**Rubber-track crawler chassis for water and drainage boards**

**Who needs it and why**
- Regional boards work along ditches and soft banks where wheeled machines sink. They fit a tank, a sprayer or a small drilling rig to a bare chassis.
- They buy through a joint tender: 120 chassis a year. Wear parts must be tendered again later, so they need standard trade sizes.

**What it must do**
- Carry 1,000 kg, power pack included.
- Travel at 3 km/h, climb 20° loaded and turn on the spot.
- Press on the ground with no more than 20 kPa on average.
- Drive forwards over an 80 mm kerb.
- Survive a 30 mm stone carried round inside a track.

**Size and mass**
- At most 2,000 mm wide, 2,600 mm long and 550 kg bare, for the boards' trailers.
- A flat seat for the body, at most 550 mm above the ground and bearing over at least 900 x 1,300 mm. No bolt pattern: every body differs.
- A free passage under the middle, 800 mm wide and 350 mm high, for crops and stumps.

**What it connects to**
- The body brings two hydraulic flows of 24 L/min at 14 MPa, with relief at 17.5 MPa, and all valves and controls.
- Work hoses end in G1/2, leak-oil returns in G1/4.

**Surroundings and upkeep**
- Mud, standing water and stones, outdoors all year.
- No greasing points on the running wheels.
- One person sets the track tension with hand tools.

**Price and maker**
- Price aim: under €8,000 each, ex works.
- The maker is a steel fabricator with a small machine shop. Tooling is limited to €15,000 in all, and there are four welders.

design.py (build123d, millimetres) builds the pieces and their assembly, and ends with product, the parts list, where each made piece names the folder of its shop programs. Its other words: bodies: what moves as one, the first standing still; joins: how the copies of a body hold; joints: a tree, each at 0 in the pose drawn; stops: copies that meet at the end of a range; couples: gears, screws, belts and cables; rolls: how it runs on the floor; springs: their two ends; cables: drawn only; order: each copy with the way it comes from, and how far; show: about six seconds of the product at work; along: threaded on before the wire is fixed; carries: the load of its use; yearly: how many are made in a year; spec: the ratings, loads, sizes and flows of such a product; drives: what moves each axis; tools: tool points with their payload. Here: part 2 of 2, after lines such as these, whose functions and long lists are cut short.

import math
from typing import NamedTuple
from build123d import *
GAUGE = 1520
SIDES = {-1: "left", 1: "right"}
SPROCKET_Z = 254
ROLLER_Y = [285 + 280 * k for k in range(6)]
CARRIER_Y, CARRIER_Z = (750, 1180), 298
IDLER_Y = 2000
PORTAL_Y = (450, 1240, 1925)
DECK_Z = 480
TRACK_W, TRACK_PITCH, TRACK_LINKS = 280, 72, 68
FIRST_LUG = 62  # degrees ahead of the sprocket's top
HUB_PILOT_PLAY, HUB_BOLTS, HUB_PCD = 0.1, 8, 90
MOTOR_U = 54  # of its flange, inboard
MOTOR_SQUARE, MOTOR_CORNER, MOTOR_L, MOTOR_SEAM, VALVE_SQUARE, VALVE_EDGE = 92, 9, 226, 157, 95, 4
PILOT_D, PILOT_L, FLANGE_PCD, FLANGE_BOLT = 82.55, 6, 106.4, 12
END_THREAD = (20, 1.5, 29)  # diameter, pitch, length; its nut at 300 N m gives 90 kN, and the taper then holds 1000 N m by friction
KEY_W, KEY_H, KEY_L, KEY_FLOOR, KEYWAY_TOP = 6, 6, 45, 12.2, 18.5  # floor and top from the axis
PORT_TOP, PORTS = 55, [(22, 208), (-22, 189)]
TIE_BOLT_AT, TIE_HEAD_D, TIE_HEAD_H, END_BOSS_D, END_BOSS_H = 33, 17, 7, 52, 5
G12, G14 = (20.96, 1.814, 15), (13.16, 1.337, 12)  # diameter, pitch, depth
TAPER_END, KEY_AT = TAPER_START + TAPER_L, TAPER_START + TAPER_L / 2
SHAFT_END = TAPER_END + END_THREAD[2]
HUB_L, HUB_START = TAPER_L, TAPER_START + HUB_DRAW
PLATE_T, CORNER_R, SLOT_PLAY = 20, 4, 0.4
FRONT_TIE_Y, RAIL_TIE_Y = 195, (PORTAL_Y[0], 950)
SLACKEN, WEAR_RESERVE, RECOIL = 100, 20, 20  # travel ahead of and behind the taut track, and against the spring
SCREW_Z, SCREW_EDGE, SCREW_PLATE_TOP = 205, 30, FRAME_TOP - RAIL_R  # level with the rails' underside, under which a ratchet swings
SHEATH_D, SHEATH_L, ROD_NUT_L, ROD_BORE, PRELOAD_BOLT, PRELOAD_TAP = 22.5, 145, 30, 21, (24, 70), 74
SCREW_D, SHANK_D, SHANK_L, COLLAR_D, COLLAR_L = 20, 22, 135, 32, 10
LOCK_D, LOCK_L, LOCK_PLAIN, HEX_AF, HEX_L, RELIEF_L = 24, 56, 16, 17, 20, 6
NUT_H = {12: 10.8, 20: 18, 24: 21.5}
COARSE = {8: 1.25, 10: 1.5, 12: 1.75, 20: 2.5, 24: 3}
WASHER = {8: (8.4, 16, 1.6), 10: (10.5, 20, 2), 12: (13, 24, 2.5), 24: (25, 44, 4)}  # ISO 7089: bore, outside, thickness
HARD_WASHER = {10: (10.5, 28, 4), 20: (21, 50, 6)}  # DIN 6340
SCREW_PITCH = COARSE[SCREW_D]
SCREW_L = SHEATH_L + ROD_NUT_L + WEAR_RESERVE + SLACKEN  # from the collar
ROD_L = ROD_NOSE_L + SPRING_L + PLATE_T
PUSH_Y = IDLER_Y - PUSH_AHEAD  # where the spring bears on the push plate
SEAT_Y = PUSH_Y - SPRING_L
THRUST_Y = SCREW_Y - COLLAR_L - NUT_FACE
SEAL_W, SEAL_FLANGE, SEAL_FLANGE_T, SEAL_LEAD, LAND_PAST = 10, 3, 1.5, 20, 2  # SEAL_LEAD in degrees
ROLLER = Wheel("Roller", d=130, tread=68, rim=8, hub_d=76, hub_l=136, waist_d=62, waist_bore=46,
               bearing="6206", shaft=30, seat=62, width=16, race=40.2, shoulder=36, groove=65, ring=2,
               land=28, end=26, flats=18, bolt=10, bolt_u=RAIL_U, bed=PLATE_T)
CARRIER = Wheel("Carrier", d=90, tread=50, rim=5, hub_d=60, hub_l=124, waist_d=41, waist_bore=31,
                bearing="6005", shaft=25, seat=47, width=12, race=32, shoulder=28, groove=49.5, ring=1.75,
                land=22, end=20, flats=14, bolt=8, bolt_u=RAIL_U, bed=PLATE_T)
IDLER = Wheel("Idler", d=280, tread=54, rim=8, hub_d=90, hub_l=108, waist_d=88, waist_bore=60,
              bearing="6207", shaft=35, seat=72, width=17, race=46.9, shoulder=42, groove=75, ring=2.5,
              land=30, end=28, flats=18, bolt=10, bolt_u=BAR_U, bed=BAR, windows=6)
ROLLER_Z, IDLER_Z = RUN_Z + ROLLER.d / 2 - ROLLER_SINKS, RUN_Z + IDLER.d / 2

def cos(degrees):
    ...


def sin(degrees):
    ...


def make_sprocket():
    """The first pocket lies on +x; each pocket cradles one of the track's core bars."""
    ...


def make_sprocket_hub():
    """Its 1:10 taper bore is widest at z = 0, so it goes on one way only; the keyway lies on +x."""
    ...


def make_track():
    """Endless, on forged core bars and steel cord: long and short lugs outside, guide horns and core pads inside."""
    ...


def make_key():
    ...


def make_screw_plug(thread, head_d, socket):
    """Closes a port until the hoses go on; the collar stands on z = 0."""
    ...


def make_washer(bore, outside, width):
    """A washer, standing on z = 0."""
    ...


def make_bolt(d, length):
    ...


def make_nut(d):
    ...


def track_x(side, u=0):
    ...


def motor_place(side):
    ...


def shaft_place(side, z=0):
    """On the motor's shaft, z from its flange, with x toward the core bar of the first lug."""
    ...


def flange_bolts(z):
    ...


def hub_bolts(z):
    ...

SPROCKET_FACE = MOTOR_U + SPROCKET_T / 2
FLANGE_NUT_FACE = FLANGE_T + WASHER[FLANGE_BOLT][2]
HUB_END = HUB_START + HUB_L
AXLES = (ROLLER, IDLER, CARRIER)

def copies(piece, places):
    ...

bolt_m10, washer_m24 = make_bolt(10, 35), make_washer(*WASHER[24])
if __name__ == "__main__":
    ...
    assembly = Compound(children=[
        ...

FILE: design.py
        *copies(make_screw_plug(G12, 26, 10), [motor_place(s) * Pos(x, PORT_TOP, -behind) * Rot(-90, 0, 0) for s in SIDES for x, behind in PORTS]),  # Port plug
        *copies(make_screw_plug(G14, 18, 6), [motor_place(s) * Pos(0, 0, -MOTOR_L - END_BOSS_H) * Rot(180, 0, 0) for s in SIDES]),  # Drain plug
        *copies(make_washer(*WASHER[FLANGE_BOLT]), flange_bolts(PLATE_T)),  # Motor washer
        *copies(make_bolt(FLANGE_BOLT, 60), flange_bolts(PLATE_T + WASHER[FLANGE_BOLT][2])),  # Motor bolt
        *copies(make_washer(*WASHER[FLANGE_BOLT]), flange_bolts(-FLANGE_NUT_FACE)),  # Motor nut washer
        *copies(make_nut(FLANGE_BOLT), flange_bolts(-FLANGE_NUT_FACE - NUT_H[FLANGE_BOLT])),  # Motor nut
        *copies(make_key(), [shaft_place(s, KEY_AT) * Pos(KEY_FLOOR, 0, 0) for s in SIDES]),  # Key
        *copies(make_sprocket_hub(), [shaft_place(s, HUB_START) for s in SIDES]),  # Sprocket hub
        *copies(make_washer(*HARD_WASHER[20]), [shaft_place(s, HUB_END) for s in SIDES]),  # End washer
        *copies(make_nut(END_THREAD[0]), [shaft_place(s, HUB_END + HARD_WASHER[20][2]) for s in SIDES]),  # End nut
        *copies(make_sprocket(), [shaft_place(s, MOTOR_U) for s in SIDES]),  # Sprocket
        *copies(make_washer(*HARD_WASHER[10]), hub_bolts(SPROCKET_FACE)),  # Sprocket washer
        *copies(bolt_m10, hub_bolts(SPROCKET_FACE + HARD_WASHER[10][2])),  # Sprocket bolt
        *copies(make_track(), [Pos(track_x(s), 0, 0) for s in SIDES]),  # Track
    ])


# ---------------------------------------------------------------- product

S355, IRON, C45, SPRING_STEEL = "structural steel S355", "ductile iron", "steel C45", "spring steel"
CRMO = "alloy steel 42CrMo4"  # quenched and tempered as sold
SPRING_GRADE = "chrome-silicon steel 60Si2CrA, hardened and tempered to 1770 MPa"
BLACK, ZINC = "black paint", "zinc steel"
MOTOR = "orbital hydraulic motor, disc valve, 315 cm3/rev, 14 MPa, SAE A four-bolt flange, 35 mm 1:10 taper shaft"
TORQUE, PEAK_TORQUE, TOP_RPM, PAYLOAD_KG, PRELOAD = 600, 750, 70, 1000, 5000  # N m at 14 and 17.5 MPa, 1/min, kg, N
SCREW_DEGREES = 360 / SCREW_PITCH  # for a millimetre of take-up
UP, DOWN, FRONT, REAR = [0, 0, 1], [0, 0, -1], [0, -1, 0], [0, 1, 0]


def made(name, material, finish=BLACK):
    return {name: {"folder": name.lower().replace(" ", "_"), "material": material, "finish": finish}}


def thread(male, size, start, end):
    return {"male": male, "d": size[0], "pitch": size[1], "from": list(start), "to": list(end)}


def of(name, k, count=1):
    """The k-th set (from 0) of `count` copies of a piece."""
    return [f"{name}-{k * count + i + 1}" for i in range(count)]


def put(names, way=None, travel=60):
    return {"put": names} if way is None else {"put": names, "from": way, "travel": travel}


def group(name, steps):
    return {"group": name, "steps": steps}


pieces = {}
for name in ("Rail", "Rail cap", "Rail tie", "Front tie", "Rear tie", "Motor plate", "Roller cheek", "Carrier post", "Thrust plate", "Outrigger",
             "Outrigger cap", "Brace", "Upright", "Crossbeam", "Beam cap"):
    pieces |= made(name, S355)
for name in ("Fork arm", "Fork lip", "Fork bar", "Push plate", "Spring rod", "Spring seat"):
    pieces |= made(name, S355, ZINC)
pieces |= made("Sprocket", C45) | made("Sprocket hub", CRMO) | made("Tension screw", C45, ZINC) | made("Recoil spring", SPRING_STEEL)
pieces["Tension screw"]["threads"] = [thread(True, (SCREW_D, SCREW_PITCH), (0, 0, SHANK_L + RELIEF_L), (0, 0, SCREW_L)),
                                      thread(True, (LOCK_D, COARSE[LOCK_D]), (0, 0, -COLLAR_L - LOCK_PLAIN - RELIEF_L), (0, 0, -COLLAR_L - LOCK_L))]
pieces["Spring rod"]["threads"] = [thread(False, (SCREW_D, SCREW_PITCH), (0, 0, SHEATH_L), (0, 0, SHEATH_L + ROD_NUT_L)),
                                   thread(False, (PRELOAD_BOLT[0], COARSE[PRELOAD_BOLT[0]]), (0, 0, ROD_L), (0, 0, ROD_L - PRELOAD_TAP))]
for w in AXLES:
    pieces |= made(w.name, IRON) | made(f"{w.name} shaft", C45, ZINC)
    bearing = f"ball bearing {w.bearing}-2RS C3, {w.shaft} x {w.seat} x {w.width}, greased for life"
    seal = f"cassette mud seal {w.land} x {w.seat} x {SEAL_W}, flanged, three NBR lips on its own hardened sleeve"
    pieces |= {
        f"{w.name} inner ring": {"bought": bearing, "material": "bearing steel 100Cr6", "finish": "steel"},
        f"{w.name} outer ring": {"bought": bearing, "material": "bearing steel 100Cr6", "finish": "steel"},
        f"{w.name} circlip": {"bought": f"circlip DIN 472 {w.seat} x {w.ring}", "material": SPRING_STEEL, "finish": "blackened steel", "flexible": True},
        f"{w.name} seal": {"bought": seal, "material": "rubber NBR", "finish": "black rubber"},
        f"{w.name} seal sleeve": {"bought": seal, "material": "stainless steel 420", "finish": "steel"},
        f"{w.name} washer": {"bought": f"ISO7089 M{w.bolt}"},
    }
pieces |= {
    "Track": {"bought": f"rubber track belt {TRACK_W} x {TRACK_PITCH} x {TRACK_LINKS} with steel cores and cord", "material": "rubber NR", "finish": "#26282b rubber", "grams": 65000},
    "Motor": {"bought": MOTOR, "material": "cast iron", "finish": "#2b6f9e paint", "grams": 12100,
              "threads": [*[thread(False, G12, (x, PORT_TOP, -behind), (x, PORT_TOP - G12[2], -behind)) for x, behind in PORTS],
                          thread(False, G14, (0, 0, -MOTOR_L - END_BOSS_H), (0, 0, G14[2] - MOTOR_L - END_BOSS_H))]},
    "Motor shaft": {"bought": MOTOR, "material": CRMO, "finish": "steel", "grams": 900, "threads": [thread(True, END_THREAD, (0, 0, SHAFT_END), (0, 0, TAPER_END))]},
    "Port plug": {"bought": "threaded shipping plug G1/2", "material": "HDPE", "finish": "#dfe3e8 plastic", "threads": [thread(True, G12, (0, 0, 0), (0, 0, 3 - G12[2]))]},
    "Drain plug": {"bought": "screw plug G1/4 with captive DIN 3869 seal", "material": "mild steel S235", "finish": "#2b6f9e paint", "threads": [thread(True, G14, (0, 0, 0), (0, 0, 3 - G14[2]))]},
    "Key": {"bought": f"parallel key DIN 6885 A {KEY_W} x {KEY_H} x {KEY_L}", "material": CRMO, "finish": "steel"},
    "Sprocket washer": {"bought": "hardened washer DIN 6340 M10", "material": C45, "finish": ZINC},
    "End washer": {"bought": "hardened washer DIN 6340 M20", "material": C45, "finish": ZINC},
    "End nut": {"bought": "ISO4032 M20x1.5"},  # class 10, 300 N m
    "Motor bolt": {"bought": "ISO4017 M12x60"}, "Motor washer": {"bought": "ISO7089 M12"},  # 10.9, 100 N m
    "Motor nut": {"bought": "ISO4032 M12"}, "Motor nut washer": {"bought": "ISO7089 M12"},  # class 10; a spanner holds it in the motor's neck while the bolt is turned
    "Sprocket bolt": {"bought": "ISO4017 M10x35"},  # 10.9, 65 N m
    "Roller bolt": {"bought": "ISO4017 M10x35"}, "Idler bolt": {"bought": "ISO4017 M10x35"},  # 8.8, 45 N m
    "Carrier bolt": {"bought": "ISO4017 M8x25"},  # 8.8, 20 N m
    "Preload bolt": {"bought": "ISO4017 M24x70"}, "Preload washer": {"bought": "ISO7089 M24"},  # 8.8; it draws the spring up and seats on the rod, 200 N m
    "Lock nut": {"bought": "ISO4032 M24"}, "Lock washer": {"bought": "ISO7089 M24"}, "Thrust washer": {"bought": "ISO7089 M24"},  # 100 N m
}

bodies, joins, joints, couples, stops, springs, drives = {"frame": []}, [], [], [], [], [], []
welding, fitting = [], []


def weld(a, *others):
    """MAG fillet welds."""
    joins.extend([a, b, "weld"] for b in others)


def threadlock(bolts, threads):
    """Medium-strength threadlocker: a spanner still undoes it."""
    joins.extend([a, b, "glue"] for a, b in zip(bolts, threads))


def wheel_unit(w, k, body, on, at, side):
    """Lists the k-th wheel of a kind as a body on its hinge, and gives the steps that build it. The shaft slides through the inner rings."""
    inboard, outboard = [-side, 0, 0], [side, 0, 0]
    (wheel,), (shaft,) = of(w.name, k), of(f"{w.name} shaft", k)
    inner, outer, clips, seals, sleeves = (of(f"{w.name} {part}", k, 2) for part in ("inner ring", "outer ring", "circlip", "seal", "seal sleeve"))
    bodies[body] = [wheel, *outer, *clips, *seals]
    joints.append({"name": body, "type": "hinge", "on": on, "moves": body, "at": at, "axis": [1, 0, 0]})
    couples.append({"follows": body, "drive": f"{SIDES[side]} drive", "between": [wheel, *of("Sprocket", side > 0)], "belt": of("Track", side > 0)[0]})
    joins.extend([[sleeve, shaft, "press"] for sleeve in sleeves] + [[ring, wheel, "press"] for ring in outer + seals] + [[clip, wheel, "snap"] for clip in clips])
    return group(body, [put([wheel]), put([inner[1], outer[1]], outboard, 40), put([clips[1]], outboard, 30), put([shaft], inboard, 190),
                        put([inner[0], outer[0]], inboard, 90), put([clips[0]], inboard, 70),
                        *[put([seals[i], sleeves[i]], way, 70) for i, way in enumerate((inboard, outboard))]])


def bolt_axle(w, k, beds, way):
    """The steps that bolt the k-th axle of a kind to its two beds."""
    bolts = of(f"{w.name} bolt", k, 2)
    threadlock(bolts, beds)
    return [put(of(f"{w.name} washer", k, 2), way, 30), put(bolts, way, 50)]


for n, (side, hand) in enumerate(SIDES.items()):
    inboard, outboard, x = [-side, 0, 0], [side, 0, 0], track_x(side)

    # Side frame: the ties join the two rails; then the jig's dummy axles hold cheeks and posts in pairs
    rails, caps, ties = of("Rail", n, 2), of("Rail cap", n, 4), of("Rail tie", n, len(RAIL_TIE_Y))
    cheeks, posts = of("Roller cheek", n, 2 * len(ROLLER_Y)), of("Carrier post", n, 2 * len(CARRIER_Y))
    (plate,), (front_tie,), (rear_tie,), (thrust,), (brace,) = (of(name, n) for name in ("Motor plate", "Front tie", "Rear tie", "Thrust plate", "Brace"))
    outriggers, outrigger_caps = of("Outrigger", n, 3), of("Outrigger cap", n, 3)
    for i, rail in enumerate(rails):
        weld(rail, *caps[2 * i:2 * i + 2], *cheeks[i::2], *posts[i::2], *ties, front_tie, rear_tie, thrust)
    weld(plate, front_tie)
    weld(brace, rails[0], outriggers[0])
    for outrigger, cap in zip(outriggers, outrigger_caps):
        weld(outrigger, rails[0], cap)
    welding.append(group(f"{hand} side frame", [
        put([rails[0]]), put([*ties, front_tie, rear_tie, thrust], outboard), put([plate], FRONT, 100), put([rails[1]], outboard), put(caps[0::2], FRONT), put(caps[1::2], REAR),
        put(cheeks, DOWN), put(posts, UP), put(outriggers, inboard), put(outrigger_caps, inboard), put([brace], UP, 80)]))

    # Tensioner: with the lock nut eased, a socket on the screw's hexagon sets the track (20 N m at 5 kN); the nut then clamps the collar to the thrust plate
    arms, lips, bars = (of(name, n, 2) for name in ("Fork arm", "Fork lip", "Fork bar"))
    (push,), (rod,), (seat,), (spring,), (screw,), (lock,) = (of(name, n) for name in ("Push plate", "Spring rod", "Spring seat", "Recoil spring", "Tension screw", "Lock nut"))
    (bolt,), (bolt_washer,), (lock_washer,) = (of(name, n) for name in ("Preload bolt", "Preload washer", "Lock washer"))
    fork, pusher, slide, recoil, adjuster = (f"{hand} {name}" for name in ("fork", "rod", "tension", "recoil", "adjuster"))
    bodies[adjuster] = [screw, lock]
    bodies[pusher] = [rod, seat, spring, bolt, bolt_washer]
    bodies[fork] = [*arms, *lips, *bars, push, *of("Idler shaft", n), *[copy for part in ("inner ring", "seal sleeve", "washer", "bolt") for copy in of(f"Idler {part}", n, 2)]]
    weld(push, *arms)
    weld(rod, seat)
    for arm, lip, bar in zip(arms, lips, bars):
        weld(arm, lip, bar)
    threadlock([bolt], [rod])
    joints += [{"name": adjuster, "type": "hinge", "on": "frame", "moves": adjuster, "at": [x, THRUST_Y, SCREW_Z], "axis": REAR,
                "range": [0, SLACKEN * SCREW_DEGREES], "holds_by": [lock, lock_washer]},
               {"name": slide, "type": "slide", "on": "frame", "moves": pusher, "at": [x, SEAT_Y, SCREW_Z], "axis": REAR, "range": [-SLACKEN, 0]},
               {"name": recoil, "type": "slide", "on": pusher, "moves": fork, "at": [x, PUSH_Y, SCREW_Z], "axis": REAR, "range": [-RECOIL, 0]}]
    couples.append({"follows": slide, "drive": adjuster, "ratio": -1 / SCREW_DEGREES, "between": [rod, screw]})
    springs.append({"copy": spring, "from": [pusher, [x, SEAT_Y, SCREW_Z]], "to": [fork, [x, PUSH_Y, SCREW_Z]]})
    # A worn track lets the rod go on by WEAR_RESERVE, with its nut still full; the range ends at the new track
    stops += [{"joint": slide, "at": -SLACKEN, "between": [rod, screw]}, {"joint": slide, "at": 0, "between": [*of("Idler", n), *of("Track", n)]},
              {"joint": recoil, "at": -RECOIL, "between": [push, rod]}, {"joint": recoil, "at": 0, "between": [push, bolt_washer]}]
    fitting += [wheel_unit(IDLER, n, f"{hand} idler", fork, [x, IDLER_Y, IDLER_Z], side),
                group(fork, [put([push]), put([arms[0]], inboard), put([arms[1]], outboard), put([lips[0], bars[0]], inboard), put([lips[1], bars[1]], outboard)]),
                group(pusher, [put([rod]), put([seat], FRONT, 140)]),
                group(f"{hand} tensioner", [put([f"@{pusher}"]), put([spring], REAR, 300), put([f"@{fork}"], REAR), put([bolt_washer], REAR, 30), put([bolt], REAR, 90),
                                            put([screw], FRONT, 210), put(of("Thrust washer", n), FRONT, 90), put([f"@{hand} idler"], REAR, 120), *bolt_axle(IDLER, n, bars, REAR)]),
                put([f"@{hand} tensioner"], REAR, 750), put([lock_washer], FRONT, 70), put([lock], FRONT, 70)]

    # Rollers and carriers: their flanks guide the horns, and keep the track on in a turn
    for w, spots, z, beds, way in ((ROLLER, ROLLER_Y, ROLLER_Z, cheeks, DOWN), (CARRIER, CARRIER_Y, CARRIER_Z, posts, UP)):
        for i, y in enumerate(spots):
            k, body = n * len(spots) + i, f"{hand} {w.name.lower()} {i + 1}"
            fitting += [wheel_unit(w, k, body, "frame", [x, y, z], side), put([f"@{body}"], way, 120), *bolt_axle(w, k, beds[2 * i:2 * i + 2], way)]

    # Drive: the hub, drawn onto the taper, carries the sprocket on the motor's own tapered roller bearings; 4.8 kN of pull a track, 3.3 km/h
    (motor,), (shaft,), (key,), (hub,), (sprocket,) = (of(name, n) for name in ("Motor", "Motor shaft", "Key", "Sprocket hub", "Sprocket"))
    drive = f"{hand} drive"
    bodies[f"{hand} sprocket"] = [shaft, key, hub, sprocket, *of("End washer", n), *of("End nut", n), *of("Sprocket washer", n, HUB_BOLTS), *of("Sprocket bolt", n, HUB_BOLTS)]
    joints.insert(n, {"name": drive, "type": "hinge", "on": "frame", "moves": f"{hand} sprocket", "at": [x, 0, SPROCKET_Z], "axis": [1, 0, 0]})
    drives.append({"joint": drive, "by": [motor, shaft], "rated": TORQUE, "peak": PEAK_TORQUE, "speed": TOP_RPM * 6, "brake": False})
    nuts, nut_washers = of("Motor nut", n, 4), of("Motor nut washer", n, 4)
    threadlock(of("Motor bolt", n, 4), nuts)
    threadlock([*of("End nut", n), *of("Sprocket bolt", n, HUB_BOLTS)], [shaft, *[hub] * HUB_BOLTS])
    key_way = [0, -sin(FIRST_LUG), cos(FIRST_LUG)]
    fitting += [put([motor, shaft], inboard, 120), put(of("Motor washer", n, 4), outboard, 30), put(of("Motor bolt", n, 4), outboard),
                *[{"put": pair, "path": [[-side * 20, 0, 0], [0, 0, rise]]} for four in (nut_washers, nuts) for pair, rise in ((four[:2], 40), (four[2:], -40))],
                put([key], key_way, 15), put([hub], outboard, 100), put(of("End washer", n), outboard, 40), put(of("End nut", n), outboard, 40),
                put([sprocket], outboard, 70), put(of("Sprocket washer", n, HUB_BOLTS), outboard, 30), put(of("Sprocket bolt", n, HUB_BOLTS), outboard),
                put(of("Port plug", n, 2), UP, 30), put(of("Drain plug", n), inboard, 30)]

# Portals: a crossbeam on two splayed uprights, set on the outriggers in the jig
for k in range(len(PORTAL_Y)):
    (beam,), legs, caps = of("Crossbeam", k), [f"Upright-{k + 1 + 3 * n}" for n in (0, 1)], [f"Beam cap-{k + 1 + 3 * n}" for n in (0, 1)]
    weld(beam, *legs, *caps)
    for n, leg in enumerate(legs):
        weld(leg, f"Outrigger-{k + 1 + 3 * n}")
    welding.append(group(f"portal {k + 1}", [put([beam]), put([caps[0]], [-1, 0, 0]), put([caps[1]], [1, 0, 0]), put(legs, DOWN)]))
welding += [put(["@left side frame"]), *[put([f"@portal {k + 1}"], UP, 100) for k in range(len(PORTAL_Y))], put(["@right side frame"], DOWN, 100)]

product = {
    "name": "Rubber-track crawler chassis",
    "yearly": 120,
    "pieces": pieces,
    "bodies": bodies,
    "joins": joins,
    "joints": joints,
    "couples": couples,
    "stops": stops,
    "springs": springs,
    "drives": drives,
    # The tracks travel round their wheels, and the chassis rolls on them: 11 pitches a turn, steered by unequal speeds.
    "rolls": {"along": FRONT, "wheels": [["left drive", "Sprocket-1"], ["right drive", "Sprocket-2"]]},
    "tools": [{"on": "Crossbeam-2", "at": [0, PORTAL_Y[1], DECK_Z], "payload_kg": PAYLOAD_KG}],
    "carries": [{"on": of("Crossbeam", 0, 3), "newtons": round(PAYLOAD_KG * 9.81)}],
    # The chassis has no electrics. The host's power pack gives each motor 24 L/min at 14 MPa through its two G1/2 ports and takes its
    # leak oil from the G1/4 drain; its counterbalance valves brake it downhill, and its stop button unloads the pump. The ports are plugged as sold.
    # These motors have no brake and leak inside: shut valves stop the chassis but let it creep on a slope, so it is parked on the level or chocked.
    "cables": [],
    "order": [*welding, *fitting, *[put(of("Track", n), [side, 0, 0], 300) for n, side in enumerate(SIDES)]],
    "show": [{"move": {"roll": 1200}, "seconds": 2.2}, {"move": {"roll": 0}, "seconds": 2.2},
             {"move": {f"{hand} adjuster": SLACKEN / 2 * SCREW_DEGREES for hand in SIDES.values()}, "seconds": 1},
             {"move": {f"{hand} adjuster": 0 for hand in SIDES.values()}, "seconds": 1}],
    "spec": {
        "grams": 430000,
        "size": [GAUGE + TRACK_W, None, DECK_Z],
        "mates": [["Motor-1", "G1/2"], ["Motor-2", "G1/2"]],
        "loads": [{"joint": f"{hand} drive", "newton_metres": TORQUE} for hand in SIDES.values()],
        "work": [{"drive": f"{hand} adjuster", "by": "arm", "out": f"{hand} tension", "travel": SLACKEN, "newtons": PRELOAD} for hand in SIDES.values()],
    },
}
